Hand-over note after the visit to the growers' co-operative

The co-operative's contractors spray small, wet fields and steep orchards where tractors sink and manned aircraft cannot turn. They want an unmanned crop-spraying helicopter in the 94 kg class, flown by a ground pilot. We expect to sell 250 a year.

What they need:
- Take-off mass of at most 94 kg with 16 litres of spray on board.
- Hover at that mass at 35 °C and 500 m altitude.
- 40 minutes in the air between refills of energy. There is no mains supply at the field.
- At least 1.5 L/min at 300 kPa. Outer nozzles at least 1.2 m apart, but the spray gear no wider than 65% of the rotor's diameter, to limit drift.
- One person changes the spray load at the headland without tools, and lifts no more than 12 kg at a time.
- Fore-and-aft balance moves by 20 mm at most, however the consumables run down.
- With the main blades off it goes into a van bay 3.2 m long, 1.0 m wide and 1.25 m high.
- It survives a landing at twice its weight, level on both sides, on rough ground.
- The pilot can cut the drive by radio, and a helper can cut it at the machine. If the drive stops, the rotor must run on so that the pilot can set it down.
- It lives with dust, sun, rain and spray chemicals.
- On-board supply is 12 V, to suit their chargers. Their licensed radio band is 72 MHz.

Works cost should stay under 30,000 dollars.

Our shop mills, turns, grinds, welds, cuts and folds sheet, bends tube, lays up composites and paints. Suppliers within reach forge, cast, extrude, mould plastics and rubber, cut gears, make springs, heat-treat, plate, and build electronics. Standard drive parts come from stock.

**Design reasoning**

## What 94 kg in hot air asks

Thrust is 94 × 9.81 = 922 N. At 35 °C and 500 m, air weighs about 1.08 kg/m³. A 3,115 mm rotor sweeps 7.62 m², so the ideal power is 922 × √(922 / (2 × 1.08 × 7.62)) = 6.9 kW. With 70% rotor efficiency assumed, that is 9.9 kW, or 112 N m at 840 rpm. The tail rotor adds about 13 N m at the mast.

A 246 cm³ two-stroke (two cylinders, 56 × 50 mm) gives 25 N m at 6,300 rpm. Through 7.5 to 1, less losses, that is 175 N m at the mast, and about 154 N m in the thin air. The need is 125 N m.

## Choices that set the layout

| Question | Chosen | Alternative, and why it loses |
|---|---|---|
| Energy | Petrol, 5.3 L | Cells: 11 kW for 40 min is 7.3 kWh, or 37 kg at 0.2 kWh/kg, against 4 kg of petrol |
| Rotor | 3,115 mm | 2,500 mm: about 14.4 kW at the engine and 34 min on the same fuel |
| Engine | Flat twin | Single cylinder: its piston shakes the frame; opposed pistons cancel, leaving a couple from their 30 mm stagger |
| Reduction | Spur 20:50, bevel 15:45 | One bevel pair: a 15-tooth pinion of module 3 needs a wheel about 338 mm across |
| Tail drive | Toothed belt, 96:16 | Shaft: a bevel box at each end, dearer than a belt and two pulleys |
| Spray load | Two 8 L tanks | One 16 L tank: over the 12 kg lift |

The engine sits ahead of the mast and the battery between them, against the tail. The spray tanks stand 15 mm ahead of the mast axis, so emptying them hardly moves the balance.

## From crankshaft to mast

A centrifugal clutch lets the engine idle with the rotor still. I estimate that its shoes touch near 3,000 rpm and hold about 80 N m at full speed; both figures need a bench test. A rubber disc on six pins takes up the movement of the rubber-mounted engine. Behind it, a one-way bearing rated at 50 N m carries the engine's 25 N m and lets the rotor run on. The tail belt leaves the mast, so the tail stays driven too.

The bevel pair is bought from stock. The mast is a 25 mm steel tube with a 12 mm bore: 16 × 175,000 × 25 / (π × (25⁴ − 12⁴)) = 60 MPa in its plain part, and about 140 MPa where the lower keyway leaves 2.5 mm of wall. The two cross-holes at the hub are still to be worked out, with fatigue, before release.

## Holding a blade that pulls 12 kN

For a 1.8 kg blade with its centre at 0.82 m, the pull is 1.8 × 0.82 × 88² = 11.4 kN. With the grip it comes to about 12 kN.

- **Spindle:** the pull passes a 9.4 mm relief: 12,000 / 69.4 = 173 MPa in toughened steel. A ground shank, 28 mm deep in the yoke, keeps blade bending off the thread.
- **Thrust bearing:** 16.8 kN static.
- **Spar:** 4 mm 7075 plate moulded into the root. At the first keying hole, 13.6 × 4 mm remains: 220 MPa if the spar takes everything. Neither this nor the spindle's figure counts notches, preload or fatigue; a sum that does must come before the first flight.

Two blades teeter on one pin, so flapping doesn't bend the mast as a rigid head would. A stabilizer bar above them slows the machine's response for a ground pilot.

## Control forces

Three servos lift the swashplate on 25 mm horns. I allow 10 N m of twist a blade. On a lever of about 61 mm that is 164 N, and the mixing lever passes half to the swashplate.

| Case | Needed at a servo | Available |
|---|---|---|
| Both blades together | 2 × 82 / 3 × 0.025 = 1.4 N m | 2.5 N m rated |
| Blades opposed, worst servo | 97 N × 0.025 = 2.4 N m | 5 N m peak |

The horns give ±12.5 mm. Full tilt alone takes 60 × sin 10° = 10.4 mm, so the controller must share travel between lift and tilt.

A fourth servo sets tail pitch through a carbon rod about 1.37 m long; the fifth works the throttle.

## Frame, landing gear and spray gear

Keel, deck, bridge and two sides form a riveted and screwed sheet box about 250 mm wide. A welded tube frame would need a jig and straightening; folded sheet carries its own hole pattern.

At twice the weight, each leg of the rear arch takes about 500 N. On a 263 mm lever, at the bolt hole in the 35 × 14 bar, that is 131,500 / 849 = 155 MPa, against about 240 MPa yield.

The spray arms put the outer nozzles 1.33 m apart and fold back beside the body. A self-closing coupling and a hand nut under the shelf release each tank.

## Materials and processes at 250 a year

| Pieces | Material | Process and what it asks |
|---|---|---|
| Frame sheets | 5052-H32, 2.5 mm | Laser-cut, folded at 3 mm radius; clinch nuts for threads |
| Gear case, crankcase, boom root | A356 | Investment-cast; stock on machined faces |
| Mast, crank ends, spindles | 42CrMo4 | Turned, seats ground |
| Input shaft, spur wheel | 16MnCr5 | Turned, hobbed, case-hardened |
| Hub, yoke, grips, swashplate rings | 7075-T6 | Milled or turned, anodised |
| Rotor blades | Bakelite on 7075 spars | Pressed in a hot mould |
| Boom; tanks | PA6; HDPE | Rotation-moulded; even walls, openings cut later |
| Covers | ASA, 2 mm | Vacuum-formed in halves, routed |
| Scoop, panel, side ports; caps | ASA; PA6 and PP | Injection-moulded with draft |
| Arches, skids, hoops, spray arms | 6061 | Bent |
| Silencer | DC01 and S235 | Rolled, spun, bent, welded |

The cost aim decides blades, boom and covers. Laid-up carbon and glass would be lighter and stiffer, but take hours of handwork for each shell.

Engine ancillaries, radiator, servos, pumps, bearings, belt and most electronics are bought; the control board is our own.

## Wires and hoses

Leads enter the control box through six glands. The battery's leads pass the deck, and the upper servos' leads the bridge, in grommets. The main switch and a radio-controlled input each stop the ignition. The switch also cuts the servos and lies under the rotor disc, so it is for use on the ground with the rotor still. Spray hoses run outside the arms, so folding doesn't break a liquid joint.

## Building and servicing it

1. Build keel, landing gear and deck; bolt on the gearbox.
2. Set the engine on its tray against the coupling, then fit exhaust and radiator.
3. Fit battery, control box and bridge, with the belt already looped over the mast.
4. Add swashplate, head, boom and tail; set belt and rods.
5. Fit fuel tank, covers and spray gear, and the blades last.

The battery drops out through the keel on its hatch. The gearbox drains through the service opening behind it. Sliding idlers tension the belt.

## Check against the brief

| Target | Verdict |
|---|---|
| 94 kg with 16 L | To be tested: 67 kg estimated dry + 16 + 4 = 87 kg |
| Hot hover | To be tested: 125 N m needed, 154 available |
| 40 min | To be tested: about 0.3 L stays below the fuel valve's inlet; the other 3.7 kg, at 0.45 kg/kWh and 11.8 kW at the engine, gives 42 min at full weight, with hardly any reserve; if the run falls short, the fuel tank must grow |
| 1.5 L/min at 300 kPa | To be tested with hose losses: nozzles are rated 3 × 0.6 = 1.8 |
| Nozzle spacing, width | Met: 1.33 m against 1.2; 43% of the rotor against 65% |
| Load change, 12 kg | To be tested: no tools and about 9 kg a tank, but a full tank passes its stays with only 0.5 mm a side, and moulded HDPE varies by about 1%, or 2.4 mm on its 238 mm. The stays must be shortened until it lifts out freely, though they then steady it less |
| Balance within 20 mm | To be tested: about 15 mm between the extreme fillings, if the empty machine balances at the mast |
| Van bay | Met: 2.88 × 0.84 × 1.10 m in 3.2 × 1.0 × 1.25, arms folded, stabilizer bar fore and aft |
| Landing at twice the weight | To be tested: only the arch is worked out; the skids, resting on a stone between the arches, and the keel at the arch bolts must follow |
| Two cut-offs, rotor runs on | Radio cut-off: met, by an ignition input. Run-on: the one-way bearing frees the rotor, but that the pilot can then set it down isn't shown; the descent must be worked out from blade inertia and pitch range, then tried. Cut-off at the machine: missed while the rotor turns, as the switch lies under it. The helper needs a hand-held radio stop that works from outside the disc, on a 72 MHz channel apart from the pilot's, with its own receiver on the ignition input |
| Dust, sun, rain, chemicals | To be tested: ASA covers, HDPE tanks, sealed units |
| 12 V, 72 MHz | Met: 12 V lead battery; 72 MHz receiver and aerial |
| 30,000 dollars | Not costed: shop hours and suppliers' prices at 250 a year must be added up; served by belt drive, stock bevels, folded frame and moulded shells |

Weak spots, all still open:

- In a jerk the clutch can pass 80 N m, more than the one-way bearing's 50. The clutch's shoes must be halved in width to 9 mm, for about 40; the bench test must show that they hold the engine's 25 and slip below 50.
- At full throttle the tail takes 4 N m, which pulls the belt with 314 N against 310 rated, through a quarter turn. The belt must be 25 mm wide instead of 15, for 310 × 25 / 15 = 517 N; pulleys, idlers, tail case and the belt's opening in the boom end widen with it.
- The tail rod buckles near 175 N. A servo at its peak can push 5 / 0.014 = 357 N into a jammed slider. The rod needs a guide at mid-length, clear of the belt, which raises its limit to about 4 × 175 = 700 N.
- If one spray tank empties first, the balance moves 32 mm sideways. A cross hose must join the two tanks' feeds, so that they empty together.
- About 0.1 L stays in each tank below the valve's inlet, and must be rinsed out through the neck.
- Radiator margin, blade flutter, boom stiffness and the mast's natural frequency need a tethered run before free flight.

For the co-operative: the model that follows does not have these changes yet. We won't release it to fly until the tail belt, tail rod, clutch and helper's stop are put right, and the sums still owed on mast, spindles, blade spars, landing and descent are done. The tank stays and the cross hose can follow, before the first spraying.

design.py (build123d, millimetres) builds the pieces and their assembly, and ends with product, the parts list, where each made piece names the folder of its shop programs. Its other words: bodies: what moves as one, the first standing still; joins: how the copies of a body hold; joints: a tree, each at 0 in the pose drawn; loops: pins that close a linkage; couples: gears, screws, belts and cables; cables: drawn only; order: each copy with the way it comes from, and how far; show: about six seconds of the product at work; bends: pressed aside as the other moves; carries: the load of its use; yearly: how many are made in a year; spec: the ratings, loads, sizes and flows of such a product; drives: what moves each axis; tools: tool points with their payload; balances: it walks, flies, swims or balances. Part 1 of 5:

FILE: design.py
"""Unmanned crop-spraying helicopter, 94 kg class. X runs to its right, Y forward, Z up; the mast stands on the Z axis."""
import functools
import math
from bisect import bisect
from contextlib import contextmanager
from itertools import accumulate

from build123d import *


# ---------------------------------------------------------------- main sizes
ROTOR_R, HUB_Z, HEIGHT = 1557.5, 980, 1080
TAIL_R, TAIL_X, TAIL_Y, TAIL_Z = 272.5, 135, -1815, 595
ROTOR_TURN, TAIL_TURN = 76, 41  # where the blades stand, from +X about Z and from +Y about X


# ---------------------------------------------------------------- patterns
def spot(axis, u, v, w):
    """The point w along an axis, at (u, v) on the other two in the order x, y, z."""
    return Vector({"x": (w, u, v), "y": (u, w, v), "z": (u, v, w)}[axis])


def polar(r, degrees, centre=(0, 0)):
    return centre[0] + r * math.cos(math.radians(degrees)), centre[1] + r * math.sin(math.radians(degrees))


def ring_of(r, count, first=0, centre=(0, 0)):
    return [polar(r, first + 360 * k / count, centre) for k in range(count)]


def grid(us, vs):
    return [(u, v) for u in us for v in vs]


def both(size):
    return -size, size


# ---------------------------------------------------------------- fits and standard parts
PRESS, RUN, SEAT, HOUSED = 0.03, 0.05, 0.01, 0.015  # SEAT: a bearing on its shaft; HOUSED: one in a case that runs hot
PIN_GRIP = 0.02  # a dowel's hole is reamed so much under size where only the fit keeps it in a rotor
# spiral retaining rings by their shaft or bore: groove across and wide, the ring's free edge across, its thickness
SPIRAL_RINGS = {17: (16.3, 0.6, 19.6, 0.5), 26: (26.9, 0.6, 22.4, 0.5), 50: (48.6, 1, 56.5, 0.8), 65: (66.4, 1, 58.5, 0.8)}
COARSE = {3: 0.5, 4: 0.7, 5: 0.8, 6: 1, 8: 1.25, 10: 1.5, 12: 1.75}
CLEAR = {3: 3.4, 4: 4.5, 5: 5.5, 6: 6.6, 8: 9, 10: 11}
CAP_HEAD = {3: (5.5, 2.5), 4: (7, 3), 5: (8.5, 4), 6: (10, 5), 8: (13, 6), 10: (16, 8)}  # across, key
BUTTON_HEAD = {4: (7.6, 2.2, 2.5), 5: (9.5, 2.75, 3), 6: (10.5, 3.3, 4)}  # across, high, key
LOCK_NUT = {4: (7, 3.2, 5), 5: (8, 4.7, 6.2), 6: (10, 5.2, 7), 8: (13, 6.8, 9.2), 10: (16, 8.4, 11.4)}  # flats, hexagon, overall
WASHER = {5: (5.3, 10, 1), 6: (6.4, 12, 1.6), 8: (8.4, 16, 1.6), 10: (10.5, 20, 2)}
BEARINGS = {"688": (8, 16, 5), "6202": (15, 35, 11), "6004": (20, 42, 12), "6005": (25, 47, 12), "6205": (25, 52, 15), "6803": (17, 26, 5),
            "6805": (25, 37, 7), "6810": (50, 65, 7), "6901": (12, 24, 6), "6902": (15, 28, 7)}
LINK_BALL, LINK_FOOT, LINK_TOP, LINK_SHANK = 11, 8, 4, 22
CLINCH_HOLE, GROMMET_HOLE, SLEEVE_D = 6.4, 26, 8

# ---------------------------------------------------------------- frame and landing gear
SHEET, BEND_R = 2.5, 3
FRAME_X, KEEL_Z, DECK_Z, BRIDGE_Z = 125, 288, 385, 622
KEEL_Y, DECK_Y = (-330, 292), (-500, 292)
FRAME_RIVETS = [(y, 306) for y in range(-310, 290, 97)]
BRIDGE_Y, BRIDGE_FLANGE = (-445, 168), -345
BRIDGE_RIVETS = [(y, BRIDGE_Z - 15) for y in range(-332, 160, 97)]
BRIDGE_SCREWS = [(y, 366) for y in (-430, -250, -50, 140)]
DECK_WINDOWS = [(-300, -215, 326, 354), (-20, 60, 326, 364), (170, 265, 326, 364)]
BRIDGE_WINDOWS = [(-278, -135, 415, 585), (-5, 95, 415, 585)]
ARCH_Y, ARCH_X, ARCH_R, ARCH_BAR = (-200, 238), 334, 190, (14, 35)
ARCH_BOLTS, SKID_BOLTS_Z, ARCH_FOOT = both(88), (10, 122), 1
SKID_D, SKID_WALL = 20, 2
SKID_X = ARCH_X + ARCH_BAR[0] / 2 + SKID_D / 2
SKID = [(-178, 122), (-318, 122), (-318, 10), (330, 10), (570, 122), (216, 122)]
SKID_R = [56, 56, 120, 45]
BEAM_Y, BEAM, BEAM_BOLTS = (-110, 140), 25, both(100)
TRAY_X, TRAY_Z, TRAY_Y, TRAY_FOOT = 72, 430, (165, 560), 100
TRAY_SCREWS = grid(both(89), (176, 222))

# ---------------------------------------------------------------- gearbox, about the point where mast and countershaft meet
COUNTER_Z, SPUR, SPUR_TEETH, SPUR_Y = 450, 2, (20, 50), (103, 123)
SPUR_GAP, BACKLASH = SPUR * sum(SPUR_TEETH) // 2, 0.12
BEVEL, BEVEL_TEETH, BEVEL_FACE = 3, (15, 45), 20
CASE_D, CASE_BORE, CASE_LOW, CASE_TOP, CASE_FRONT = 148, 140, DECK_Z - COUNTER_Z, 55, 99
SPIGOT_PLAY = 0.15  # of the lid in its milled seat
CASE_POSTS = grid(both(56), both(56))
CASE_PAD, END_CAP, CAP_LEAD_IN = 82, (28, 4), 0.5  # the back of the input shaft's boss, and the cap in it: across, wide
OIL_WAY = (8, -52)  # from the spur gears' room through the sump to the drain plug: across, height
CASE_FACE = [(-44, -62, 12), (44, -62, 12), (66, -34, 12), (66, 34, 12), (30, 112, 20), (-30, 112, 20), (-66, 34, 12), (-66, -34, 12)]
FACE_SCREWS = [(s * x, z) for x, z in ((50, -40), (56, 34), (22, 99)) for s in (1, -1)]
FACE_DOWELS = grid(both(45), [62])
LOW_BEARING, FRONT_BEARING, REAR_BEARING, CROWN_HUB = -46, 125, 81, 18
MAST_D, MAST_BORE, MAST_SEAT, MAST_TOP = 25, 12, 30, 1000
KEY_4, KEY_5, KEY_8, KEY_8_SHORT = (4, 4, 16, 2.5), (5, 5, 22, 3), (8, 7, 32, 4), (8, 7, 20, 4)  # wide, high, long, sunk
CROWN_KEY_Z, PULLEY_KEY_Z, PINION_KEY, BREATHER_AT = COUNTER_Z + 36, TAIL_Z - 10, 66, (0, -52)
FREEWHEEL_Y, COUPLING_Y, COUPLING_R, COUPLING_HOLE = 150, (171, 185), 34, 7.5
KEY_6, FREEWHEEL_KEY = (6, 4, 12, 2.5), FREEWHEEL_Y + 7  # the low key of DIN 6885-3 that a CSK20P takes
BELT_PITCH, BELT_TEETH, BELT_W, BELT_LAND, BELT_BACK = 5, (96, 16), 15, 0.57, 1.17
IDLER_D, IDLER_AT, IDLER_SLOT = 30, (46, -150), (26, 60)

# ---------------------------------------------------------------- servos
SERVO = (-58, -15, 51, 15)  # back of the case, its two ends, half its thickness; the shaft is the X axis
SERVO_EARS, SERVO_FEET, SERVO_RISE = grid((-21, 57), both(10)), (0, 36), 25
HORN, SHORT_HORN, HORN_FACE = 25, 14, 11
HORN_BALL = HORN_FACE + LINK_FOOT

# ---------------------------------------------------------------- swashplate, about its pivot
SWASH_Z, SWASH_LIFT, SWASH_TILT = 830, 12.5, 10
FIXED_R, FIXED_DROP, TURNING_R = 52, -16, 45
SWASH_ARMS = {"front servo": 90, "left servo": 210, "right servo": 330}
PITCH_BALL, WASHOUT_BALL = -112, -20  # where the turning ring has its balls
GUIDE_D, GUIDE_TOP, GUIDE_SCREWS = 30, 857, ring_of(24, 4, 45)
GUIDE_BUSH = (28, 20, 150)  # outside, length, and the height of its top in the guide
STOP_Y, STOP_SCREWS = -74, [(-14, -90), (14, -90)]
# the shaft's place in plan, and the side that it looks to
BRIDGE_SERVOS = {name: (x - side * HORN_BALL, y + HORN, side) for (name, turn), side in zip(SWASH_ARMS.items(), (-1, 1, -1)) for x, y in [polar(FIXED_R + LINK_FOOT, turn)]}
BRIDGE_SERVOS["throttle servo"] = (-51, 100, 1)
TAIL_SERVO = (11, -400, 1)
TAIL_SERVO_SCREWS = [(TAIL_SERVO[0] - 20, TAIL_SERVO[1] + y) for y in SERVO_FEET]

# ---------------------------------------------------------------- rotor head, about its centre: the blades lie along X, the stabilizer along Y
TEETER_Z, TEETER, HUB_BOLT_Z, BAR_Z, WASHOUT_Z = 10, 1.5, -32, 70, -80
HUB, HUB_LOW, YOKE_END, YOKE_HALF = (22, 20), -41, 88, 30
HUB_CAP_SCREWS, GUIDE_PIN, PIN_LOCK_Z, SPINDLE_LOCKS = [(-18, 0), (18, 0)], (15.5, 13.5), 35, grid(both(44), [0])
GRIP, GRIP_D, THRUST_AT, FORK_AT, FORK_GAP, BLADE_BOLT = (89, 240), 42, 140, 191, 13.5, 218
SPINDLE_D, SPINDLE_PLAY, SPINDLE_SOCKET, SPINDLE_NECK, SPINDLE_STUD = 15, 0.01, 28, 8, 26  # the socket takes the blade's bending, the stud its pull
SPINDLE_SEAT = YOKE_END - SPINDLE_SOCKET - (THRUST_AT + 17)
ARM_SCREWS, ARM_FLAT, ARM_Y = (108, 128), 19, (-45, -37)
MIXER, LEVER_T, WASHOUT_LINK = 22, 8, 38
WASHOUT = (22, 22, 35, 47)  # half the block along X and Y, the arm to the stabilizer, the arm to the swashplate
SEESAW = (14, 22, 10, 59)  # half its width, length and height; the ball on its ear
BAR_D, BAR_R, BAR_ARM, BAR_COLLAR, PADDLE_PIN = 8, 480, 35, 135, 440
BLADE_SET, BLADE_EDGE = 6, 1.3  # pitch that is built in, with the swashplate at half height; the trailing edge
# radius, leading edge, chord, thickness, how far the thickest place lies forward, and camber: with it, 96 kg hover at 9.5 degrees and 106 N m
BLADE = [(248, -21, 42, 9, 0), (330, -33, 140, 13.5, 0.7), (610, -33, 140, 13.5, 0.7), (770, -33, 106, 11.6, 0.7, 0.5), (1495, -33, 106, 11, 0.7, 0.5), (1540, -18, 84, 8, 0.7, 0.5), (ROTOR_R, 8, 50, 3, 0.5)]
BLADE_CUFF, SPAR_T = 300, 4
SPAR, SPAR_KEYS = [(BLADE_BOLT - 8, 18), (290, 11), (520, 9)], range(310, 511, 40)  # radius and half width
PADDLE = [(395, -8, 18, 14, 0), (425, -30, 96, 14, 0.6), (530, -30, 96, 13, 0.6), (555, -14, 80, 9, 0.6), (565, 14, 52, 4, 0.5)]

# ---------------------------------------------------------------- boom; its own Z runs aft along it from the root
BOOM_ROOT, BOOM_LONG, BOOM_D, BOOM_WALL, BOOM_LAND = (-470, 516), 1150, (226, 92), 2.5, (40, 34)
BOOM_RISE = math.degrees(math.atan2(TAIL_Z - BOOM_ROOT[1], BOOM_ROOT[0] - TAIL_Y))
SHAFT_AT = math.dist(BOOM_ROOT, (TAIL_Y, TAIL_Z))
ROOT_SCREWS, ROOT_EAR, BOOM_PLAY = [(38, -26), (38, 0), (38, 26)], 52, 0.6
ROOT_PINS, END_PINS = (20, (30, 90, 150, 210, 270, 330)), (16, (45, 135, 225, 315))  # from the boom's end, and round it
LAMP_AT, LAMP_RIVETS, LAMP_FOOT, COAX_AT = 360, both(30), 5.4, (-30, 4)

# ---------------------------------------------------------------- tail case, about the tail shaft; Y runs forward along the boom
PLATE_X, PLATE_END = (14, 22), round(SHAFT_AT - BOOM_LONG - 8, 1)
PLATE_SCREWS = grid(both(18), both(24))
GUARD_TOP, GUARD_LEAN, GUARD_BOLTS, GUARD_SLEEVE = (58, -24), 14, (8, 28), 225
HOOK_D, HOOK_R, HOOK_PIN = 14, 42, 22 - GUARD_SLEEVE
GUARD_HOOK = [(0, 0, 38 - GUARD_SLEEVE), (0, 0, -312), (0, -52, -336)]
CRANK_AT, CRANK_IN, CRANK_Z = (52, 32), 22, 24
BRACKET_SCREWS, TAIL_POSTS, AERIAL_POST = [(24, 37), (42, 37)], [(112, -16), (160, -16)], (48, -6)
SLIDER_PIN, SLIDER_TRAVEL = 70, 7.5
AERIAL_OUT, WHIPS = 35, [(-9, 124, 605), (-19, -6, 515)]  # x on the foot, lean, length

# ---------------------------------------------------------------- tail rotor, about its centre: the blades lie along X, and Z points to the boom
TAIL_GRIP, TAIL_THRUST_AT, TAIL_FORK, TAIL_GAP, TAIL_BOLT = (14.5, 86), 33, 57, 8, 74
TAIL_BALL, TAIL_LINK = (26, -27), 50
TAIL_SPAR, TAIL_SPAR_KEYS, TAIL_SPAR_T = [(TAIL_BOLT - 10, 4), (TAIL_BOLT - 2, 8), (94, 5), (170, 4.5)], range(112, 165, 13), 2  # radius and half width
TAIL_BLADE = [(90, -9, 18, 5.5, 0), (112, -14, 47, 6, 0.7), (262, -14, 45, 5, 0.7), (TAIL_R, -11, 40, 3, 0.6)]

# ---------------------------------------------------------------- engine, about the middle of its crankshaft
ENGINE_AT = (0, 295, COUNTER_Z + SPUR_GAP)
BORE, THROW, ROD_LONG, STAGGER = 56, 25, 105, 15
WEB_D, WEB_Y, JOURNAL_Y, CRANK_END, CRANK_PIN, PISTON_PIN = 88, (6.5, 23.5, 41.5), (43, 77), 103, 20, 14
CRANK_GRIP, ROD_EYES, STATOR_SCREWS = 0.06, [pin + 6 - PRESS for pin in (CRANK_PIN, PISTON_PIN)], ring_of(33, 3, 90)
CRANKCASE, CRANKCASE_Y, CRANKCASE_BORE = 60, (62, 76), 94
CRANKCASE_SCREWS, CYLINDER_STUDS, MOUNT_AT = both(50), grid(both(33), both(33)), (32, 40)
CARB_SCREWS, TOP_SCREWS, CRANKCASE_DOWEL, CRANK_KEY = (28, 26), (24, 50), -53, 90
CYLINDER, CYLINDER_LONG, HEAD_T, GASKET, JACKET_DEEP = 43, 100, 26, 0.5, 25
HEAD_AT = CYLINDER_LONG + GASKET  # from the cylinder's foot
EXHAUST_AT, EXHAUST_SCREWS, TRANSFER = 60.5, both(22), (12, 36.5, 60)  # the skirt shuts the exhaust port at top centre
PISTON_PLAY = 0.08, 0.16, 0.36  # cold, at the skirt, under the rings and at the lands: the crown grows most
CLIP_AT, CLIP_GROOVE = 24, (14.6, 1.1)
WATER_PORTS = [(35, 0), (-35, 0)]
CLUTCH_D, CLUTCH_GAP, CLUTCH_Y = 100, 0.25, (83, 101, 103, 110)
CLUTCH_NECK = 38  # to the middle of the hole that thins a shoe's neck
FLYWHEEL_TEETH, STARTER_Z = 60, 70
THROTTLE_AT = (-24, 0, 105)

# ---------------------------------------------------------------- exhaust, cooling, fuel
SILENCER_AT, SILENCER_D, SILENCER_LONG, SILENCER_T = (376, 332), 140, 300, 1
PIPE_D, PIPE_WALL, PIPE_R, PIPE_ENTRY = 25, 1.5, 45, 62
PIPE_X = CRANKCASE + GASKET + EXHAUST_AT
RADIATOR_AT, RADIATOR_TILT, RADIATOR = (578, 572), 33, (90, 78, 16)  # half sizes
RADIATOR_BOLTS, RADIATOR_FEET, WATER_PUMP_SCREWS = (6, 50), grid(both(45), (540,)), grid(both(34), (455,))
SCOOP_SCREWS = grid(both(80), [-62]) + grid(both(84), [62])
FUEL_TANK = [(BRIDGE_Z, 104, -350, -104), (765, 88, -338, -110)]  # z, half width, rear y, front y; it holds 5.3 litres
FUEL_WALL, FUEL_NECK, FUEL_CORNER, FUEL_LOW = 3, (60, 812), 22, BRIDGE_Z + 10
FLOOR_SHARE = 0.9  # of the mean wall: in the mould, the corners draw powder from the flat floor
STRAP_Y = -292, -150
STRAP_SCREWS = grid(both(114), STRAP_Y)

# ---------------------------------------------------------------- covers
SHELL = 2
SEAM_X, SEAM_Y, SEAM_GAP = 0.5, -70, 1.5
COWL_LOW, COWL_TOP, PAST = 408, 846, 14
# y, crown z, deck edge (x, z), shoulder (x, z), flank (x, z), chine (x, z), keel z, sweep of the section in plan
HULL = [(-612, 640, 46, 636, 114, 566, 116, 480, 70, 400, 380, 0),
        (-560, 676, 50, 671, 118, 572, 120, 478, 80, 385, 360, 0),
        (-480, 699, 70, 693, 126, 586, 128, 478, 100, 370, 345, 0),
        (-410, 762, 68, 757, 140, 606, 142, 480, 118, 360, 335, 0),
        (-320, 781, 92, 775, 159, 626, 160, 490, 134, 350, 325, 0),
        (-180, 787, 124, 777, 174, 640, 174, 500, 142, 345, 320, 0),
        (-20, 783, 140, 766, 178, 640, 178, 500, 146, 345, 320, 0),
        (140, 769, 138, 745, 178, 625, 178, 500, 148, 345, 320, 0),
        (300, 744, 126, 718, 178, 596, 178, 495, 148, 345, 320, 0),
        (450, 706, 114, 684, 172, 564, 172, 485, 142, 365, 340, 0.03),
        (575, 655, 104, 638, 156, 528, 154, 478, 112, 408, 396, 0.08),
        (670, 592, 92, 580, 131, 502, 129, 472, 94, 432, 425, 0.14),
        (732, 534, 82, 528, 108, 487, 106, 470, 82, 448, 444, 0.2),
        (758, 494, 72, 492, 90, 482, 89, 473, 72, 466, 464, 0.24)]
TURRET = [(730, -215, 205, 138), (COWL_TOP + 8, -88, 78, 78)]  # z, rear y, front y, half width
CHEEK = [(140, 110, 460, 455, 612, 50), (268, 250, 398, 497, 572, 32)]  # x, rear y, front y, low z, high z, corner
CHEEK_EDGE, CHEEK_SLOT = 22, (410, 437, 508, 532)
PORT_AT, PORT_SIZE, PORT_X, PORT_LEAN = (-182, 560), (176, 116), 172, 0.06
SIDE_VENT = (108, 132, 596, 626)
REAR_EDGE = [(-640, 700), (-474, 474, 6), (-335, 468, 25), (-266, 402), (-266, 380), (-640, 380)]
PANEL_EDGE = [(-530, 700), (-392, 668, 14), (-330, 768, 14), (-326, 820), (-530, 820)]
FUEL_AT, FUEL_HOLE = (0, -222), 70
INLET = [(-96, 490, 22), (96, 490, 22), (72, 706, 14), (-72, 706, 14)]
OUTLET = [(-84, 540, 12), (84, 540, 12), (70, 700, 24), (-70, 700, 24)]  # under the nose

BRIDGE_PADS = [(-310, 470, 154.5), (-310, 584, 154.5), (-104, 480, 169.5), (-36, 480, 169.5), (112, 545, 174.5)]  # y, z, and the x of its floor
NOSE_PAD, PAD_D = (528, 505, 154.5), 18
PANEL_FLOOR, PANEL_HALF, PANEL_POSTS = 685, 66, grid(both(30), [-410])
SWITCHES, PANEL_WALL, LAMPS, LAMP_UP = grid(both(30), [-438]), (-388, -353), (-18, 0, 18), 45
# y, top z, half width, bottom z
POD = [(-1500, 635, 57, 519), (-1580, 637, 54, 526), (-1640, 641, 53, 520), (-1720, 654, 52, 524), (-1815, 660, 48, 526), (-1856, 645, 39, 530), (-1888, 622, 27, 538)]
# z, front y, half thickness, rear y
FIN = [(572, -1600, 34, -1872), (645, -1672, 31, -1898), (730, -1768, 22, -1920), (806, -1850, 15, -1938), (830, -1886, 9, -1934)]
COLLAR, COLLAR_BORE, TAIL_PAD_X = [(144, -PAST), (124, 72)], 100, 44  # diameter, x
GUARD_NOTCH, AERIAL_LEAD = (-1798, -1734, 480, 536), (-1804, 590)
SCOOP_LIP, LIP_HALF, SCOOP_LUG = [(702.7, 540), (704.9, 540), (704.9, 565), (790, 642), (789.9, 645.5), (703, 566.8)], 56, 3.6

# ---------------------------------------------------------------- sprayer; the right side is given
BEAM_HALF, BEAM_WALL = (292, 300), 2
BEAM_Z = KEEL_Z - BEAM / 2
HOOP_X, HOOP_D, HOOP_R = 208, 14, [110, 42]
HOOP = [(BEAM_Y[0], KEEL_Z - BEAM), (BEAM_Y[0], 622), (BEAM_Y[1], 712), (BEAM_Y[1], KEEL_Z - BEAM)]
STAY, STAY_Z, SHELF_X, SHELF_SCREWS = (12, 70), 484, (226, 352), (240, 276)
TANK_AT, TANK_WALL, VALVE_HOLE = (320, 15, KEEL_Z + SHEET), 3, 16.5
VALVE_SEAL, HOSE_AT, HOSE_TAIL = 1.5, 48, 20
# z, inner x, outer x, half length, how square
TANK = [(0, -76, 44, 62, 3), (8, -86, 56, 76, 3.2), (40, -96, 82, 98, 3.6), (110, -99, 98, 114, 4), (172, -99, 100, 119, 4), (200, -99, 99, 113, 3.3), (224, -98, 98, 100, 2.2)]
TANK_VALVE, TANK_NECK, TANK_HIGH, CAP_D = (-12, 0), 184, 266, 202
CAP_SEAL, NECK_PITCH = 2, 2  # the threads of necks and caps are cut, not moulded
KNUCKLE_X, KNUCKLE_FLOOR, ARM_SWEEP, ARM_FOLD, ARM_D = 316, 14.5, 7, 111, 16
ARM = [(22, 0, 0), (90, 0, 0), (352, 0, 28)]
ARM_R, GUARD_R, DROP_D, DROP_LONG = 80, 36, 14, 170
CENTRE_NOZZLE_Y = -300
CENTRE_CLAMP_SCREWS = grid(both(20), [CENTRE_NOZZLE_Y])
PUMP_AT, PUMP_SCREWS, PUMP_BARBS = (-528, 328), grid(both(70), (-488, -452)), range(-48, 49, 24)
VALVE_SCREWS, GUARD_PLATE_SCREWS = [(-190, 326), (-130, 326)], [(-385, 342), (-355, 342)]
GUARD_PLATE_X, GUARD_D, GUARD_HOOP_Y, GUARD_BOLTS_Z = 196, 12, -425, (380, 410)

# ---------------------------------------------------------------- electrics
BATTERY_AT, BATTERY = (0, 72), (150, 66, 86)  # ahead of the mast, where it balances the tail
HATCH_SCREWS = grid(both(108), (42, 102))
BATTERY_SCREWS = grid(both(88), BATTERY_AT[1:])
BOX_AT, BOX, BOARD, BOX_GASKET = (0, -215), (164, 124, 40), (140, 100), 1.5
BOX_SCREWS = grid(both(40), [BOX_AT[1]])
LID_SCREWS, BOARD_SCREWS = grid(both(87), both(46)), grid(both(62), both(42))
BOX_GLANDS, BOARD_RISE = [(25 * (k - 2.5), 26) for k in range(6)], 10
SOCKETS = {"12 V in": (-52, 30), "Spray pump": (-38, 30), "Receiver": (-48, -40), "Attitude unit": (-32, -40), "Tail lamp and compass": (10, -40), "Ignition kill": (40, -40), "Check lamps": (58, -12)}
SOCKETS |= {f"Servo {k}": (-35 + 15 * k, 30) for k in range(1, 6)}
LOOM_HOLES, BRIDGE_LOOM_HOLES = [(95, -120), (-95, -120)], [(-100, -72), (100, -72)]
SIDE_UNITS = {"Receiver": (1, -70, 540), "Regulator": (1, 130, 460), "Ignition unit": (-1, 130, 460), "Starter relay": (-1, -70, 540)}  # side, y, z
UNIT_LUG = 42
SIDE_NUTS = [pad[:2] for pad in BRIDGE_PADS] + [(y, z + dz) for side, y, z in SIDE_UNITS.values() if side > 0 for dz in both(UNIT_LUG)]


# ---------------------------------------------------------------- features
CUT, KEEP = Mode.SUBTRACT, Mode.INTERSECT


def rect(u0, u1, v0, v1, r=0):
    return [(u0, v0, r), (u1, v0, r), (u1, v1, r), (u0, v1, r)]


def path(points, radii, closed=False):
    """Straights through the points, with an arc at each corner that has a radius."""
    runs = []
    for k, (p, r) in enumerate(zip(points, radii)):
        if not r or not closed and k in (0, len(points) - 1):
            runs.append((p,))
            continue
        a, b = (points[k - 1] - p).normalized(), (points[(k + 1) % len(points)] - p).normalized()
        half = math.radians(a.get_angle(b)) / 2
        runs.append((p + a * (r / math.tan(half)), p + (a + b).normalized() * (r / math.sin(half) - r), p + b * (r / math.tan(half))))
    edges = []
    for run, following in zip(runs, runs[1:] + runs[:1] * closed):
        if len(run) == 3:
            edges.append(Edge.make_three_point_arc(*run))
        if (following[0] - run[-1]).length > 1e-5:
            edges.append(Edge.make_line(run[-1], following[0]))
    return Wire(edges)


def outline(axis, corners, w=0):
    """A flat face square to an axis; a third number rounds that corner."""
    return Face(path([spot(axis, c[0], c[1], w) for c in corners], [c[2] if len(c) > 2 else 0 for c in corners], True))


def lobes(axis, discs, w=0):
    """The face that a band wraps round discs (u, v, r), listed anticlockwise."""
    ways = [math.degrees(math.atan2(b[1] - a[1], b[0] - a[0]) - math.acos((a[2] - b[2]) / math.dist(a[:2], b[:2]))) for a, b in zip(discs, discs[1:] + discs[:1])]
    edges = []
    for k, (a, b) in enumerate(zip(discs, discs[1:] + discs[:1])):
        turn = (ways[k] - ways[k - 1]) % 360
        edges.append(Edge.make_three_point_arc(*(spot(axis, *polar(a[2], ways[k - 1] + turn * f, a), w) for f in (0, 0.5, 1))))
        edges.append(Edge.make_line(*(spot(axis, *polar(c[2], ways[k], c), w) for c in (a, b))))
    return Face(Wire(edges))


def prism(axis, corners, w0, w1, mode=Mode.ADD):
    extrude(outline(axis, corners, w0), w1 - w0, dir=spot(axis, 0, 0, 1), mode=mode)


def lobed(axis, discs, w0, w1, mode=Mode.ADD):
    extrude(lobes(axis, discs, w0), w1 - w0, dir=spot(axis, 0, 0, 1), mode=mode)


def block(x0, x1, y0, y1, z0, z1, r=0, mode=Mode.ADD):
    prism("z", rect(x0, x1, y0, y1, r), z0, z1, mode)


def barrel(axis, d, w0, w1, spots=((0, 0),), mode=Mode.ADD):
    add([Solid.make_cylinder(d / 2, abs(w1 - w0), Plane(spot(axis, u, v, min(w0, w1)), z_dir=spot(axis, 0, 0, 1))) for u, v in spots], mode=mode)


def holes(axis, d, w0, w1, spots=((0, 0),)):
    barrel(axis, d, w0, w1, spots, CUT)


def hexagon(axis, flats, w0, w1, centre=(0, 0), mode=Mode.ADD):
    prism(axis, ring_of(flats / math.sqrt(3), 6, 0, centre), w0, w1, mode)


def turned(axis, profile, centre=(0, 0), mode=Mode.ADD):
    """Revolves a closed profile of (diameter, place along the axis); a third number chamfers that corner, or rounds it if negative."""
    corners = []
    for k, p in enumerate(profile):
        here, size = Vector(p[0] / 2, p[1]), p[2] if len(p) > 2 else 0
        if size > 0:
            near = [here + (Vector(q[0] / 2, q[1]) - here).normalized() * size for q in (profile[k - 1], profile[(k + 1) % len(profile)])]
            corners += [(q.X, q.Y, 0) for q in near]
        else:
            corners.append((here.X, here.Y, -size))
    face = Face(path([spot(axis, centre[0] + r, centre[1], w) for r, w, _ in corners], [c[2] for c in corners], True))
    revolve(face, Axis(spot(axis, *centre, 0), spot(axis, 0, 0, 1)), mode=mode)


def round_inside(axis, r):
    """Gives the inside corners that run along an axis the radius that a cutter leaves."""
    fillet([e for e in edges().filter_by(getattr(Axis, axis.upper())) if e.is_interior], r)


def sleeve(outer, inner, w0, w1, edge=0.0):
    return [(inner, w0), (outer, w0, edge), (outer, w1, edge), (inner, w1)]


def bent(points, radius, d, wall=0.0):
    """Tube or rod along straights and bends."""
    line = path([Vector(p) for p in points], [radius] * len(points) if isinstance(radius, (int, float)) else [0, *radius, 0])
    end = Plane(Vector(points[0]), z_dir=Vector(points[1]) - Vector(points[0]))
    sweep(Face(Wire.make_circle(d / 2, end), [Wire.make_circle(d / 2 - wall, end)] if wall else []), line)


def folded(axis, points, thickness, radius, w0, w1, mode=Mode.ADD):
    """Sheet bent along an axis: points follow one face, and the metal lies to the left of their direction; radius is the inside one."""
    pts, near, far = [Vector(p) for p in points], [], []
    for k, p in enumerate(pts):
        a, b = (p - pts[k - 1] if k else pts[1] - p).normalized(), (pts[k + 1] - p if k < len(pts) - 1 else p - pts[k - 1]).normalized()
        q, turn = p + Vector(-a.Y - b.Y, a.X + b.X) * (thickness / (1 + a.dot(b))), a.cross(b).Z
        r = 0 if abs(turn) < 1e-6 else radius[k - 1] if isinstance(radius, list) else radius
        near.append((p.X, p.Y, r and r + thickness * (turn > 0)))
        far.append((q.X, q.Y, r and r + thickness * (turn < 0)))
    prism(axis, near + far[::-1], w0, w1, mode)


def faired(rows, count):
    """Rows at even steps, on curves through the given ones that never overshoot them."""
    steps = [math.hypot(b[0] - a[0], max(abs(v - u) for u, v in zip(a[1:], b[1:]))) for a, b in zip(rows, rows[1:])]
    rates = [[(v - u) / h for u, v in zip(a, b)] for a, b, h in zip(rows, rows[1:], steps)]
    slopes = [rates[0], *([2 * p * q / (p + q) if p * q > 0 else 0 for p, q in zip(a, b)] for a, b in zip(rates, rates[1:])), rates[-1]]
    run, out = [0, *accumulate(steps)], []
    for i in range(count):
        s = i * run[-1] / (count - 1)
        k = min(bisect(run, s), len(steps)) - 1
        t, h = (s - run[k]) / steps[k], steps[k]
        out.append([(1 + 2 * t) * (1 - t) ** 2 * a + t * (1 - t) ** 2 * h * p + t * t * (3 - 2 * t) * b + t * t * (t - 1) * h * q for a, b, p, q in zip(rows[k], rows[k + 1], slopes[k], slopes[k + 1])])
    return out


def softened(points, crisp, count):
    """An open polygon with its corners worn round, as points at even steps along it."""
    for q in (crisp, 0.25, 0.25, 0.25, 0.25):
        points = [points[0], *[a + (b - a) * f for a, b in zip(points, points[1:]) for f in (q, 1 - q)][1:-1], points[-1]]
    run = [0, *accumulate((b - a).length for a, b in zip(points, points[1:]))]
    places = [(min(bisect(run, s := run[-1] * k / (count - 1)), len(run) - 1) - 1, s) for k in range(count)]
    return [points[i] + (points[i + 1] - points[i]) * ((s - run[i]) / (run[i + 1] - run[i])) for i, s in places]


def skin(sections, wall=0.0, open_start=True):
    """A smooth solid through flat half sections, each shut by a straight; with a wall, the room inside it."""
    wires, last = [], len(sections) - 1
    for i, row in enumerate(sections):
        across = (row[len(row) // 2] - row[0]).cross(row[-1] - row[0]).normalized()
        across *= math.copysign(1, across.dot(sections[-1][0] - sections[0][0]))
        points, middle = [], (row[0] + row[-1]) / 2
        for j, p in enumerate(row):
            normal = (row[min(j + 1, len(row) - 1)] - row[max(j - 1, 0)]).cross(sections[min(i + 1, last)][j] - sections[max(i - 1, 0)][j]).normalized()
            flat = normal - across * normal.dot(across)
            inward = flat * math.copysign(wall / flat.dot(flat), flat.dot(middle - p))
            if wall and i == last:
                p += (sections[i - 1][j] - p) * (wall / abs((sections[i - 1][j] - p).dot(across)))
            elif wall and i == 0:
                p += (p - sections[1][j]) * ((1 if open_start else -1) * wall / abs((sections[1][j] - p).dot(across)))
            points.append(p + inward)
        curve = Edge.make_spline(points, parameters=list(range(len(points))))
        wires.append(Wire([curve, Edge.make_line(points[-1], points[0])]))
    return Solid.make_loft(wires)


def mirrored(part):
    with BuildPart() as other:
        add(part)
        mirror(about=Plane.YZ, mode=Mode.REPLACE)
    return other.part


# ---------------------------------------------------------------- standard parts
def make_screw(d, length):
    across, key = CAP_HEAD[d]
    with BuildPart() as screw:
        turned("z", [(0, -length), (d, -length, 0.12 * d), (d, 0), (across, 0), (across, d, 0.09 * d), (0, d)])
        hexagon("z", key, 0.45 * d, d, mode=CUT)
    return screw.part


def make_button_screw(d, length):
    across, high, key = BUTTON_HEAD[d]
    with BuildPart() as screw:
        turned("z", [(0, -length), (d, -length, 0.12 * d), (d, 0), (across, 0), (across, 0.15 * high), (0.85 * across, 0.55 * high), (0.45 * across, high), (0, high)])
        hexagon("z", key, 0.4 * high, high, mode=CUT)
    return screw.part


def make_tapping_screw(length):
    with BuildPart() as screw:
        turned("z", [(0, -length), (0.6, -length), (2.9, 2.3 - length), (2.9, 0), (5.5, 0), (5.5, 2.4, 0.95), (0, 2.4)])
    return screw.part


def make_set_screw(d, length):
    with BuildPart() as screw:
        turned("z", [(0, -length), (d, -length, 0.12 * d), (d, 0), (0, 0)])
        hexagon("z", d / 2, -d / 2, 0, mode=CUT)
    return screw.part


def make_shoulder_screw(d, shoulder, thread):
    """The origin is on the face that the shoulder seats on."""
    with BuildPart() as screw:
        turned("z", [(0, -7), (thread, -7, 0.5), (thread, 0), (d - 0.03, 0), (d - 0.03, shoulder), (d + 4, shoulder), (d + 4, shoulder + 4, 0.4), (0, shoulder + 4)])
        hexagon("z", 3, shoulder + 1.5, shoulder + 4, mode=CUT)
    return screw.part


def make_lock_nut(d):
    flats, high, overall = LOCK_NUT[d]
    with BuildPart() as nut:
        hexagon("z", flats, 0, high)
        turned("z", [(0, high), (0.94 * flats, high), (0.8 * flats, overall), (0, overall)])
        holes("z", d, 0, overall)
    return nut.part


def make_clinch_nut():
    with BuildPart() as nut:
        turned("z", [(5, -0.9), (CLINCH_HOLE, -0.9), (CLINCH_HOLE, 0), (8.7, 0), (8.7, 2), (5, 2)])
    return nut.part


def make_rivet(grip):
    with BuildPart() as rivet:
        turned("z", [(0, -grip - 2.4), (4.4, -grip - 1.8), (7, -grip), (4, -grip), (4, 0), (7, 0), (4.4, 1.8), (0, 2.4)])
    return rivet.part


def make_grommet():
    """Its groove takes the sheet, from z = 0 down."""
    hole = GROMMET_HOLE
    with BuildPart() as grommet:
        turned("z", [(hole - 4, 1.5), (hole + 3, 1.5, 1), (hole + 3, 0), (hole, 0), (hole, -SHEET), (hole + 1.5, -SHEET), (hole - 1, -SHEET - 1.5), (hole - 4, -SHEET - 1.5)])
    return grommet.part


def make_tube_plug(d, wall):
    """z = 0 is the tube's end."""
    with BuildPart() as plug:
        turned("z", [(0, -8), (d - 2 * wall + 0.3, -8, 1), (d - 2 * wall + 0.3, 0), (d, 0), (d, 3, -2), (0, 3)])
    return plug.part


def make_ring(bore, outside, high):
    with BuildPart() as ring:
        turned("z", sleeve(outside, bore, 0, high))
    return ring.part


def make_spiral_ring(size):
    groove, _, edge, thick = SPIRAL_RINGS[size]
    return make_ring(*sorted((groove, edge)), thick)


def ring_groove(size, face, side):
    """For a spiral ring that bears on a bearing's face; side is the way from that face along Z."""
    groove, wide, edge, _ = SPIRAL_RINGS[size]
    turned("z", sleeve(max(groove, edge), min(groove, edge), *sorted((face, face + side * wide))), mode=CUT)


def make_thin_nut(d, flats, high=2):
    with BuildPart() as nut:
        hexagon("z", flats, 0, high)
        holes("z", d, 0, high)
    return nut.part


def make_dowel(d, length, edge=0):
    with BuildPart() as pin:
        turned("z", [(0, 0), (d, 0, edge or 0.1 * d), (d, length, edge or 0.1 * d), (0, length)])
    return pin.part


def make_threaded_rod(d, length):
    with BuildPart() as rod:
        turned("z", [(0, -length), (d, -length, 0.4), (d, 0, 0.4), (0, 0)])
    return rod.part


def make_standoff(length):
    """Hexagon post M5: its stud points down, its tapped hole up."""
    with BuildPart() as post:
        hexagon("z", 10, 0, length)
        turned("z", [(0, -6), (5, -6, 0.5), (5, 0), (0, 0)])
        holes("z", 5, length - 12, length)
    return post.part


def slot(axis, centre, length, width, w0, w1, mode=Mode.ADD):
    """A round-ended bar that lies along the second of the other two axes."""
    prism(axis, rect(centre[0] - width / 2, centre[0] + width / 2, centre[1] - length / 2, centre[1] + length / 2, width / 2), w0, w1, mode)


def make_key(width, high, length):
    """DIN 6885 A; it stands along Z, and rises along X from the floor of its keyway."""
    with BuildPart() as key:
        slot("x", (0, 0), length, width, 0, high)
    return key.part


def keyway(d, key, at):
    slot("x", (0, at), key[2] + 0.2, key[0], d / 2 - key[3], d / 2 + 1, CUT)


def hub_keyway(d, key, z0, z1):
    block(0, d / 2 - key[3] + key[1] + 0.3, *both(key[0] / 2), z0, z1, mode=CUT)


def make_bearing_inner(size):
    d, outside, width = BEARINGS[size]
    return make_ring(d, d + 0.32 * (outside - d), width)


def make_bearing_outer(size):
    d, outside, width = BEARINGS[size]
    lip, race = d + 0.32 * (outside - d) + 0.1, outside - 0.32 * (outside - d)
    with BuildPart() as ring:
        turned("z", [(lip, 0.3), (race, 0.3), (race, 0), (outside, 0), (outside, width), (race, width), (race, width - 0.3), (lip, width - 0.3)])
    return ring.part


def make_thrust_bearing(d, outside, high):
    """The housing washer lies on z = 0; the shaft washer bears with its inner land."""
    land = d + 0.3 * (outside - d)
    with BuildPart() as bearing:
        turned("z", [(d + 0.3, 0), (outside, 0), (outside, 0.3 * high), (outside - 1, 0.3 * high), (outside - 1, high - 0.4), (land, high - 0.4), (land, high), (d + 0.1, high), (d + 0.1, 0.7 * high), (d + 0.3, 0.7 * high)])
    return bearing.part


def make_shaft_seal(d, outside):
    """Its open side, towards the oil, is at z = 0."""
    with BuildPart() as seal:
        turned("z", [(outside - 3, 0), (outside + 0.2, 0), (outside + 0.2, 7, 0.5), (d + 1.5, 7), (d, 2), (d + 1.5, 1), (d + 3.5, 1), (d + 3.5, 5), (outside - 3, 5)])
    return seal.part


def make_end_cap(outside, width):
    """Its shut side, away from the oil, is at z = 0."""
    with BuildPart() as cap:
        turned("z", [(0, 0), (outside + 0.2, 0), (outside + 0.2, width, 0.5), (outside - 3, width), (outside - 3, 1.5), (0, 1.5)])
    return cap.part


def make_link_ball():
    with BuildPart() as ball:
        Sphere(LINK_BALL / 2)
        turned("z", [(0, -LINK_FOOT), (7, -LINK_FOOT), (6, -6), (6, 0), (0, 0)])
        holes("z", 12, LINK_TOP, 8)
        holes("z", 4.1, -LINK_FOOT, LINK_TOP)
    return ball.part


def make_link_race():
    with BuildPart() as race:
        barrel("z", 15, -2, 2)
        Sphere(LINK_BALL / 2 + 0.03, mode=CUT)
    return race.part


def make_link_socket():
    """The eye lies round the Z axis; the shank points along X."""
    with BuildPart() as socket:
        add(make_link_race())
        turned("x", [(0, 6), (4, 6), (7, 11), (7, LINK_SHANK), (0, LINK_SHANK)])
        holes("x", 4, LINK_SHANK - 11, LINK_SHANK)
    return socket.part


# ---------------------------------------------------------------- frame and landing gear
def make_keel():
    half = FRAME_X - SHEET
    with BuildPart() as keel:
        folded("y", [(-half, KEEL_Z + 30), (-half, KEEL_Z), (half, KEEL_Z), (half, KEEL_Z + 30)], SHEET, BEND_R, *KEEL_Y)
        holes("x", 4.1, -half, half, FRAME_RIVETS)
        holes("z", CLEAR[8], KEEL_Z, DECK_Z, grid(ARCH_BOLTS, ARCH_Y))
        holes("z", CLEAR[6], KEEL_Z, DECK_Z, grid(BEAM_BOLTS, BEAM_Y))
        block(-84, 84, -80, BATTERY_AT[1], KEEL_Z, DECK_Z, 25, CUT)  # reaches the gearbox screws and the drain plug
        block(*both(99), BATTERY_AT[1] - 46, BATTERY_AT[1] + 46, KEEL_Z, DECK_Z, 6, CUT)  # the battery drops out here
        holes("z", 60, KEEL_Z, DECK_Z, [(0, 185), (0, -260)])
        holes("z", CLINCH_HOLE, KEEL_Z, DECK_Z, HATCH_SCREWS + CENTRE_CLAMP_SCREWS)
    return keel.part


def make_deck():
    with BuildPart() as deck:
        folded("y", [(FRAME_X, KEEL_Z + 6), (FRAME_X, DECK_Z), (-FRAME_X, DECK_Z), (-FRAME_X, KEEL_Z + 6)], SHEET, BEND_R, *DECK_Y)
        prism("x", [(DECK_Y[0], KEEL_Z), (KEEL_Y[0] - 10, KEEL_Z), (DECK_Y[0], DECK_Z - 28)], *both(FRAME_X), CUT)
        for window in DECK_WINDOWS:
            prism("x", rect(*window, 12), *both(FRAME_X), CUT)
        holes("x", 4.1, *both(FRAME_X), FRAME_RIVETS)
        holes("x", CLINCH_HOLE, *both(FRAME_X), BRIDGE_SCREWS + VALVE_SCREWS + GUARD_PLATE_SCREWS)
        top = DECK_Z - SHEET, DECK_Z
        holes("z", CLEAR[8], *top, CASE_POSTS)
        holes("z", 56, *top, [(0, 0)])
        holes("z", GROMMET_HOLE, *top, LOOM_HOLES)
        holes("z", CLINCH_HOLE, *top, TRAY_SCREWS + BOX_SCREWS)
        holes("z", CLEAR[5], *top, TAIL_SERVO_SCREWS + PUMP_SCREWS)
    return deck.part


def make_side_frame():
    """The boom's root, the covers and the electrical units are screwed to it."""
    rear, front, low, top = BRIDGE_Y[0], BRIDGE_Y[1], DECK_Z - 30, BRIDGE_Z - 6
    with BuildPart() as side:
        prism("x", [(rear, low, 4), (front, low, 4), (front, top, 4), (BRIDGE_FLANGE, top, 4), (BRIDGE_FLANGE, 600), (-380, 560, 20), (rear, 549, 4)], 0, SHEET)
        for window in BRIDGE_WINDOWS:
            prism("x", rect(*window, 30), 0, SHEET, CUT)
        holes("x", 4.1, 0, SHEET, BRIDGE_RIVETS)
        holes("x", CLEAR[5], 0, SHEET, BRIDGE_SCREWS)
        holes("x", CLEAR[6], 0, SHEET, [polar(math.hypot(*p), math.degrees(math.atan2(p[1], p[0])) - BOOM_RISE, BOOM_ROOT) for p in ROOT_SCREWS])
        holes("x", CLINCH_HOLE, 0, SHEET, SIDE_NUTS)
    return side.part

def make_bridge():
    """Carries the servos, the swashplate's guide and the fuel tank."""
    with BuildPart() as bridge:
        folded("y", [(FRAME_X, BRIDGE_Z - 24), (FRAME_X, BRIDGE_Z), (-FRAME_X, BRIDGE_Z), (-FRAME_X, BRIDGE_Z - 24)], SHEET, BEND_R, *BRIDGE_Y)
        for side in (1, -1):
            prism("z", [(side * 140, BRIDGE_FLANGE), (side * 100, BRIDGE_FLANGE), (side * 45, -400, 20), (side * 45, -450), (side * 140, -450)], BRIDGE_Z - 30, BRIDGE_Z, CUT)
        holes("x", 4.1, *both(FRAME_X), BRIDGE_RIVETS)
        top = BRIDGE_Z - SHEET, BRIDGE_Z
        holes("z", 32, *top, [(0, 0)])
        holes("z", GROMMET_HOLE, *top, BRIDGE_LOOM_HOLES)
        holes("z", CLINCH_HOLE, *top, GUIDE_SCREWS + STOP_SCREWS + STRAP_SCREWS + PANEL_POSTS)
        holes("z", CLEAR[5], *top, [p for name in BRIDGE_SERVOS for p in servo_feet(name)])
        for side in (1, -1):
            block(*sorted(side * x for x in IDLER_SLOT), IDLER_AT[1] - 3.3, IDLER_AT[1] + 3.3, *top, 3.3, CUT)  # the idlers slide here, and take up 18 of belt
        block(-70, 70, -320, -200, *top, 25, CUT)
    return bridge.part


def make_engine_tray():
    """The engine stands on it, and the radiator at its front end."""
    wall = TRAY_X - SHEET
    with BuildPart() as tray:
        folded("y", [(-TRAY_FOOT, DECK_Z), (-wall, DECK_Z), (-wall, TRAY_Z - SHEET), (wall, TRAY_Z - SHEET), (wall, DECK_Z), (TRAY_FOOT, DECK_Z)], SHEET, BEND_R, *TRAY_Y)
        prism("x", [(DECK_Y[1], DECK_Z - 1), (DECK_Y[1], DECK_Z + 12), (DECK_Y[1] + 16, TRAY_Z - 20, 15), (TRAY_Y[1], TRAY_Z - 20), (TRAY_Y[1], DECK_Z - 1)], *both(TRAY_FOOT), CUT)
        holes("z", CLEAR[5], DECK_Z, DECK_Z + SHEET, TRAY_SCREWS)
        top = TRAY_Z - SHEET, TRAY_Z
        holes("z", CLEAR[8], *top, [(x, ENGINE_AT[1] + y) for x, y in grid(both(MOUNT_AT[0]), both(MOUNT_AT[1]))])
        holes("z", CLINCH_HOLE, *top, RADIATOR_FEET + WATER_PUMP_SCREWS)
        holes("z", 44, *top, [(0, 200), (0, 385)])
    return tray.part


def make_arch():
    half = ARCH_X + ARCH_BAR[0] / 2
    with BuildPart() as arch:
        folded("y", [(half, ARCH_FOOT), (half, KEEL_Z), (-half, KEEL_Z), (-half, ARCH_FOOT)], ARCH_BAR[0], ARCH_R - ARCH_BAR[0] / 2, *both(ARCH_BAR[1] / 2))
        holes("z", CLEAR[8], KEEL_Z - 20, KEEL_Z, grid(ARCH_BOLTS, [0]))
        holes("x", 6, *both(half), grid([0], SKID_BOLTS_Z))
    return arch.part


def make_skid():
    with BuildPart() as skid:
        bent([(0, y, z) for y, z in SKID], SKID_R, SKID_D, SKID_WALL)
        holes("x", SLEEVE_D + 0.1, *both(SKID_D), grid(ARCH_Y, SKID_BOLTS_Z))  # sleeves keep the screws from crushing it
    return skid.part


# ---------------------------------------------------------------- gearbox
def flank(module, teeth, backlash):
    """(radius, half the tooth's angle) from root to tip of an involute tooth."""
    pitch = module * teeth / 2
    base, root = pitch * math.cos(math.radians(20)), pitch - 1.25 * module
    involute = lambda r: math.tan(a := math.acos(min(base / r, 1))) - a
    low = max(base, pitch - 0.9 * module)
    radii = [root] + [low + (pitch + module - low) * f for f in (0, 0.25, 0.5, 0.75, 1)]
    half = [math.degrees((math.pi * module / 2 - backlash) / (2 * pitch) + involute(pitch) - involute(r)) for r in radii]
    half[0] = half[1] + math.degrees(0.13 * module / root)
    return list(zip(radii, half))


def spur_teeth(module, teeth, z0, z1):
    side, edges = flank(module, teeth, BACKLASH), []
    for k in range(teeth):
        up, down, onward = ([(*polar(r, 360 * n / teeth + s * a), z0) for r, a in side] for n, s in ((k, -1), (k, 1), (k + 1, -1)))
        edges += [Edge.make_line(*up[:2]), Edge.make_spline([Vector(p) for p in up[1:]]), Edge.make_line(up[-1], down[-1]),
                  Edge.make_spline([Vector(p) for p in down[:0:-1]]), Edge.make_line(down[1], down[0]), Edge.make_line(down[0], onward[0])]
    extrude(Face(Wire(edges)), z1 - z0, dir=(0, 0, 1))


def bevel_gear(teeth, mate, back, first):
    """Straight bevel teeth whose cones meet at the origin; back gives the rest of the blank's profile, first the angle of a gap."""
    cone, length = math.atan2(teeth, mate), BEVEL * math.hypot(teeth, mate) / 2
    on_cone = lambda f, h: (f * (length * math.sin(cone) + h * math.cos(cone)), f * (length * math.cos(cone) - h * math.sin(cone)))
    toe, virtual = 1 - BEVEL_FACE / length, teeth / math.cos(cone)
    turned("z", [(2 * r, z) for r, z in (on_cone(toe, -1.6 * BEVEL), on_cone(toe, BEVEL), on_cone(1, BEVEL), on_cone(1, -1.6 * BEVEL))] + back)
    side = [polar(r, 180 / virtual - a) for r, a in flank(BEVEL, virtual, 0.3)]
    side.append((side[-1][0] + 1, side[-1][1] + 0.5))
    gap = [(h - BEVEL * virtual / 2, s * t) for s, run in ((1, side), (-1, side[::-1])) for h, t in run]
    cutter = Solid.make_loft([Wire.make_polygon([(on_cone(f, h)[0], f * t, on_cone(f, h)[1]) for h, t in gap]) for f in (toe - 0.03, 1.03)], ruled=True)
    add([cutter.rotate(Axis.Z, first + 360 * k / teeth) for k in range(teeth)], mode=CUT, clean=False)


def make_crown_wheel():
    with BuildPart() as wheel:
        bevel_gear(BEVEL_TEETH[1], BEVEL_TEETH[0], [(120, 31), (44, 31, -3), (44, CASE_TOP - 1), (32, CASE_TOP - 1), (32, CASE_TOP), (MAST_D, CASE_TOP), (MAST_D, CROWN_HUB), (44, CROWN_HUB), (50, 23), (88, 23)], 0)
        hub_keyway(MAST_D, KEY_8, CROWN_HUB, CASE_TOP)
    return wheel.part


def make_bevel_pinion():
    with BuildPart() as pinion:
        bevel_gear(*BEVEL_TEETH, [(30, 71), (30, REAR_BEARING), (16, REAR_BEARING), (16, 50), (24, 50)], 180 / BEVEL_TEETH[0])
        hub_keyway(16, KEY_5, 45, REAR_BEARING)
    return pinion.part


def gear_case_casting(stock=0):
    with BuildPart() as case:
        barrel("z", CASE_D, CASE_LOW - stock, CASE_TOP + stock)
        barrel("z", 20, CASE_LOW - stock, CASE_TOP + stock, CASE_POSTS)
        prism("y", CASE_FACE, CASE_FRONT - 11, CASE_FRONT + stock)
        barrel("y", 66, 60, CASE_FRONT - 11)
        prism("y", [(-24, 0), (24, 0), (24, SPUR_GAP + 24, 24), (-24, SPUR_GAP + 24, 24)], CASE_PAD, CASE_FRONT - 11)
        block(-4, 4, CASE_BORE / 2, CASE_PAD + 1, 0, CASE_TOP - 2)
        block(*both(OIL_WAY[0] / 2 + 3), CASE_BORE / 2, CASE_FRONT - 11, OIL_WAY[1] - OIL_WAY[0], 0)
        turned("z", [(0, LOW_BEARING + 12), (60, LOW_BEARING + 12), (60, CASE_LOW + 7, -4), (CASE_BORE, CASE_LOW + 7, -6), (CASE_BORE, CASE_TOP + 5), (0, CASE_TOP + 5)], mode=CUT)
    return case.part


def make_gear_case():
    with BuildPart() as case:
        add(gear_case_casting())
        holes("z", CASE_BORE + 2, CASE_TOP - 6, CASE_TOP)
        holes("z", 47 - HOUSED, LOW_BEARING, 0)
        holes("z", 36, CASE_LOW, 0)  # drain plug M36 x 1.5
        holes("y", OIL_WAY[0], 0, CASE_FRONT, [(0, OIL_WAY[1])])
        holes("z", 6, CASE_TOP - 18, CASE_TOP, CASE_POSTS)
        holes("z", 8, CASE_LOW, CASE_LOW + 22, CASE_POSTS)
        holes("y", 52 - HOUSED, 60, CASE_FRONT)
        holes("y", 35 - HOUSED, CASE_FRONT - 11, CASE_FRONT, [(0, SPUR_GAP)])
        holes("y", END_CAP[0], CASE_PAD, CASE_FRONT, [(0, SPUR_GAP)])  # H8; an anvil backs the input shaft through it
        turned("y", [(0, CASE_PAD), (END_CAP[0] + 2 * CAP_LEAD_IN, CASE_PAD), (END_CAP[0], CASE_PAD + CAP_LEAD_IN), (0, CASE_PAD + CAP_LEAD_IN)], (0, SPUR_GAP), CUT)
        holes("y", 5, CASE_FRONT - 11, CASE_FRONT, FACE_SCREWS + FACE_DOWELS)
    return case.part


def make_case_lid():
    """z = 0 is the face that lies on the case."""
    with BuildPart() as lid:
        turned("z", [(130, -5), (CASE_BORE + 2 - SPIGOT_PLAY, -5, 0.5), (CASE_BORE + 2 - SPIGOT_PLAY, 0), (180, 0), (180, 6), (62, 6, -3), (62, 30, 1), (47, 30, 1), (47, 23), (40, 23), (40, 12), (47 - HOUSED, 12), (47 - HOUSED, 0, 0.5), (130, 0)])
        with BuildSketch(Plane.XY.offset(-5)):
            Circle(CASE_D / 2)
            with Locations(*CASE_POSTS):
                Circle(10)
            fillet([v for v in vertices() if abs(math.hypot(v.X, v.Y) - CASE_D / 2) < 0.01 and abs(v.Y) > 1], 7)
        extrude(amount=40, mode=KEEP)
        holes("z", CLEAR[6], 0, 6, CASE_POSTS)
        holes("z", 10, 0, 6, [BREATHER_AT])  # filler and breather
    return lid.part


def make_case_front():
    with BuildPart() as front:
        prism("y", CASE_FACE, CASE_FRONT, CASE_FRONT + 7)
        lobed("y", [(0, 0, 59), (0, SPUR_GAP, 31)], CASE_FRONT, FRONT_BEARING + 4)
        lobed("y", [(0, 0, 26), (0, SPUR_GAP, 26)], FRONT_BEARING, FRONT_BEARING + 17)
        barrel("y", 46, FRONT_BEARING, FRONT_BEARING + 22, [(0, SPUR_GAP)])
        lobed("y", [(0, 0, 55), (0, SPUR_GAP, 27)], CASE_FRONT, FRONT_BEARING, CUT)
        holes("y", 42 - HOUSED, FRONT_BEARING, FRONT_BEARING + 12, [(0, 0), (0, SPUR_GAP)])
        holes("y", 35, FRONT_BEARING, FRONT_BEARING + 13)
        holes("y", 35, FRONT_BEARING, FRONT_BEARING + 22, [(0, SPUR_GAP)])
        holes("y", CLEAR[5], CASE_FRONT, CASE_FRONT + 7, FACE_SCREWS)
        holes("y", 5, CASE_FRONT, CASE_FRONT + 7, FACE_DOWELS)
    return front.part


def make_countershaft():
    with BuildPart() as shaft:
        turned("z", [(0, 50.5), (16 - 0.02, 50.5, 0.5), (16 - 0.02, REAR_BEARING + 0.5), (25 + SEAT, REAR_BEARING + 0.5, 0.5), (25 + SEAT, 96), (31, 96), (31, 101), (25 + PRESS, 101), (25 + PRESS, FRONT_BEARING - 0.5, 0.5), (20 + SEAT, FRONT_BEARING - 0.5), (20 + SEAT, FRONT_BEARING + 12, 0.5), (0, FRONT_BEARING + 12)])
        keyway(16, KEY_5, PINION_KEY)
        keyway(25, KEY_8_SHORT, sum(SPUR_Y) / 2)
        holes("z", 6, 50, 70)
    return shaft.part


def make_spur_wheel():
    with BuildPart() as wheel:
        spur_teeth(SPUR, SPUR_TEETH[1], SPUR_Y[0] + 1, SPUR_Y[1] - 1)
        turned("z", [(25, 101), (40, 101), (40, FRONT_BEARING - 1), (30, FRONT_BEARING - 1), (30, FRONT_BEARING), (25, FRONT_BEARING)])
        holes("z", 25, 100, FRONT_BEARING)
        holes("z", 18, 100, FRONT_BEARING, ring_of(32, 6, 30))
        hub_keyway(25, KEY_8_SHORT, 100, FRONT_BEARING)
    return wheel.part


def make_input_shaft():
    with BuildPart() as shaft:
        turned("z", [(0, 88), (15 + SEAT, 88, 0.5), (15 + SEAT, CASE_FRONT), (21, CASE_FRONT), (21, SPUR_Y[0]), (26, SPUR_Y[0]), (26, FRONT_BEARING), (20 + SEAT, FRONT_BEARING), (20 + SEAT, FREEWHEEL_Y + 15, 0.8), (0, FREEWHEEL_Y + 15)])
        spur_teeth(SPUR, SPUR_TEETH[0], *SPUR_Y)
        keyway(20, KEY_6, FREEWHEEL_KEY)
    return shaft.part


def make_mast():
    foot, collar = COUNTER_Z + LOW_BEARING, COUNTER_Z + CASE_TOP + 12
    with BuildPart() as mast:
        turned("z", [(MAST_BORE, foot - 9), (20, foot - 9, 0.7), (20, foot - 1.5), (18.5, foot - 1.5), (18.5, foot + 0.5), (MAST_D + SEAT, foot + 0.5, 0.5), (MAST_D + SEAT, collar), (MAST_SEAT, collar, 0.5),
                     (MAST_SEAT, TAIL_Z + 12, 0.5), (MAST_D - RUN, TAIL_Z + 12, -1.5), (MAST_D - RUN, MAST_TOP, 0.5), (MAST_BORE, MAST_TOP)])  # thread M20 x 1 at the foot
        keyway(MAST_D, KEY_8, CROWN_KEY_Z)
        keyway(MAST_SEAT, KEY_8_SHORT, PULLEY_KEY_Z)
        holes("x", 8.1, *both(MAST_D), [(0, HUB_Z + HUB_BOLT_Z)])
        holes("y", 10.2, *both(MAST_D), [(0, HUB_Z + TEETER_Z)])
    return mast.part
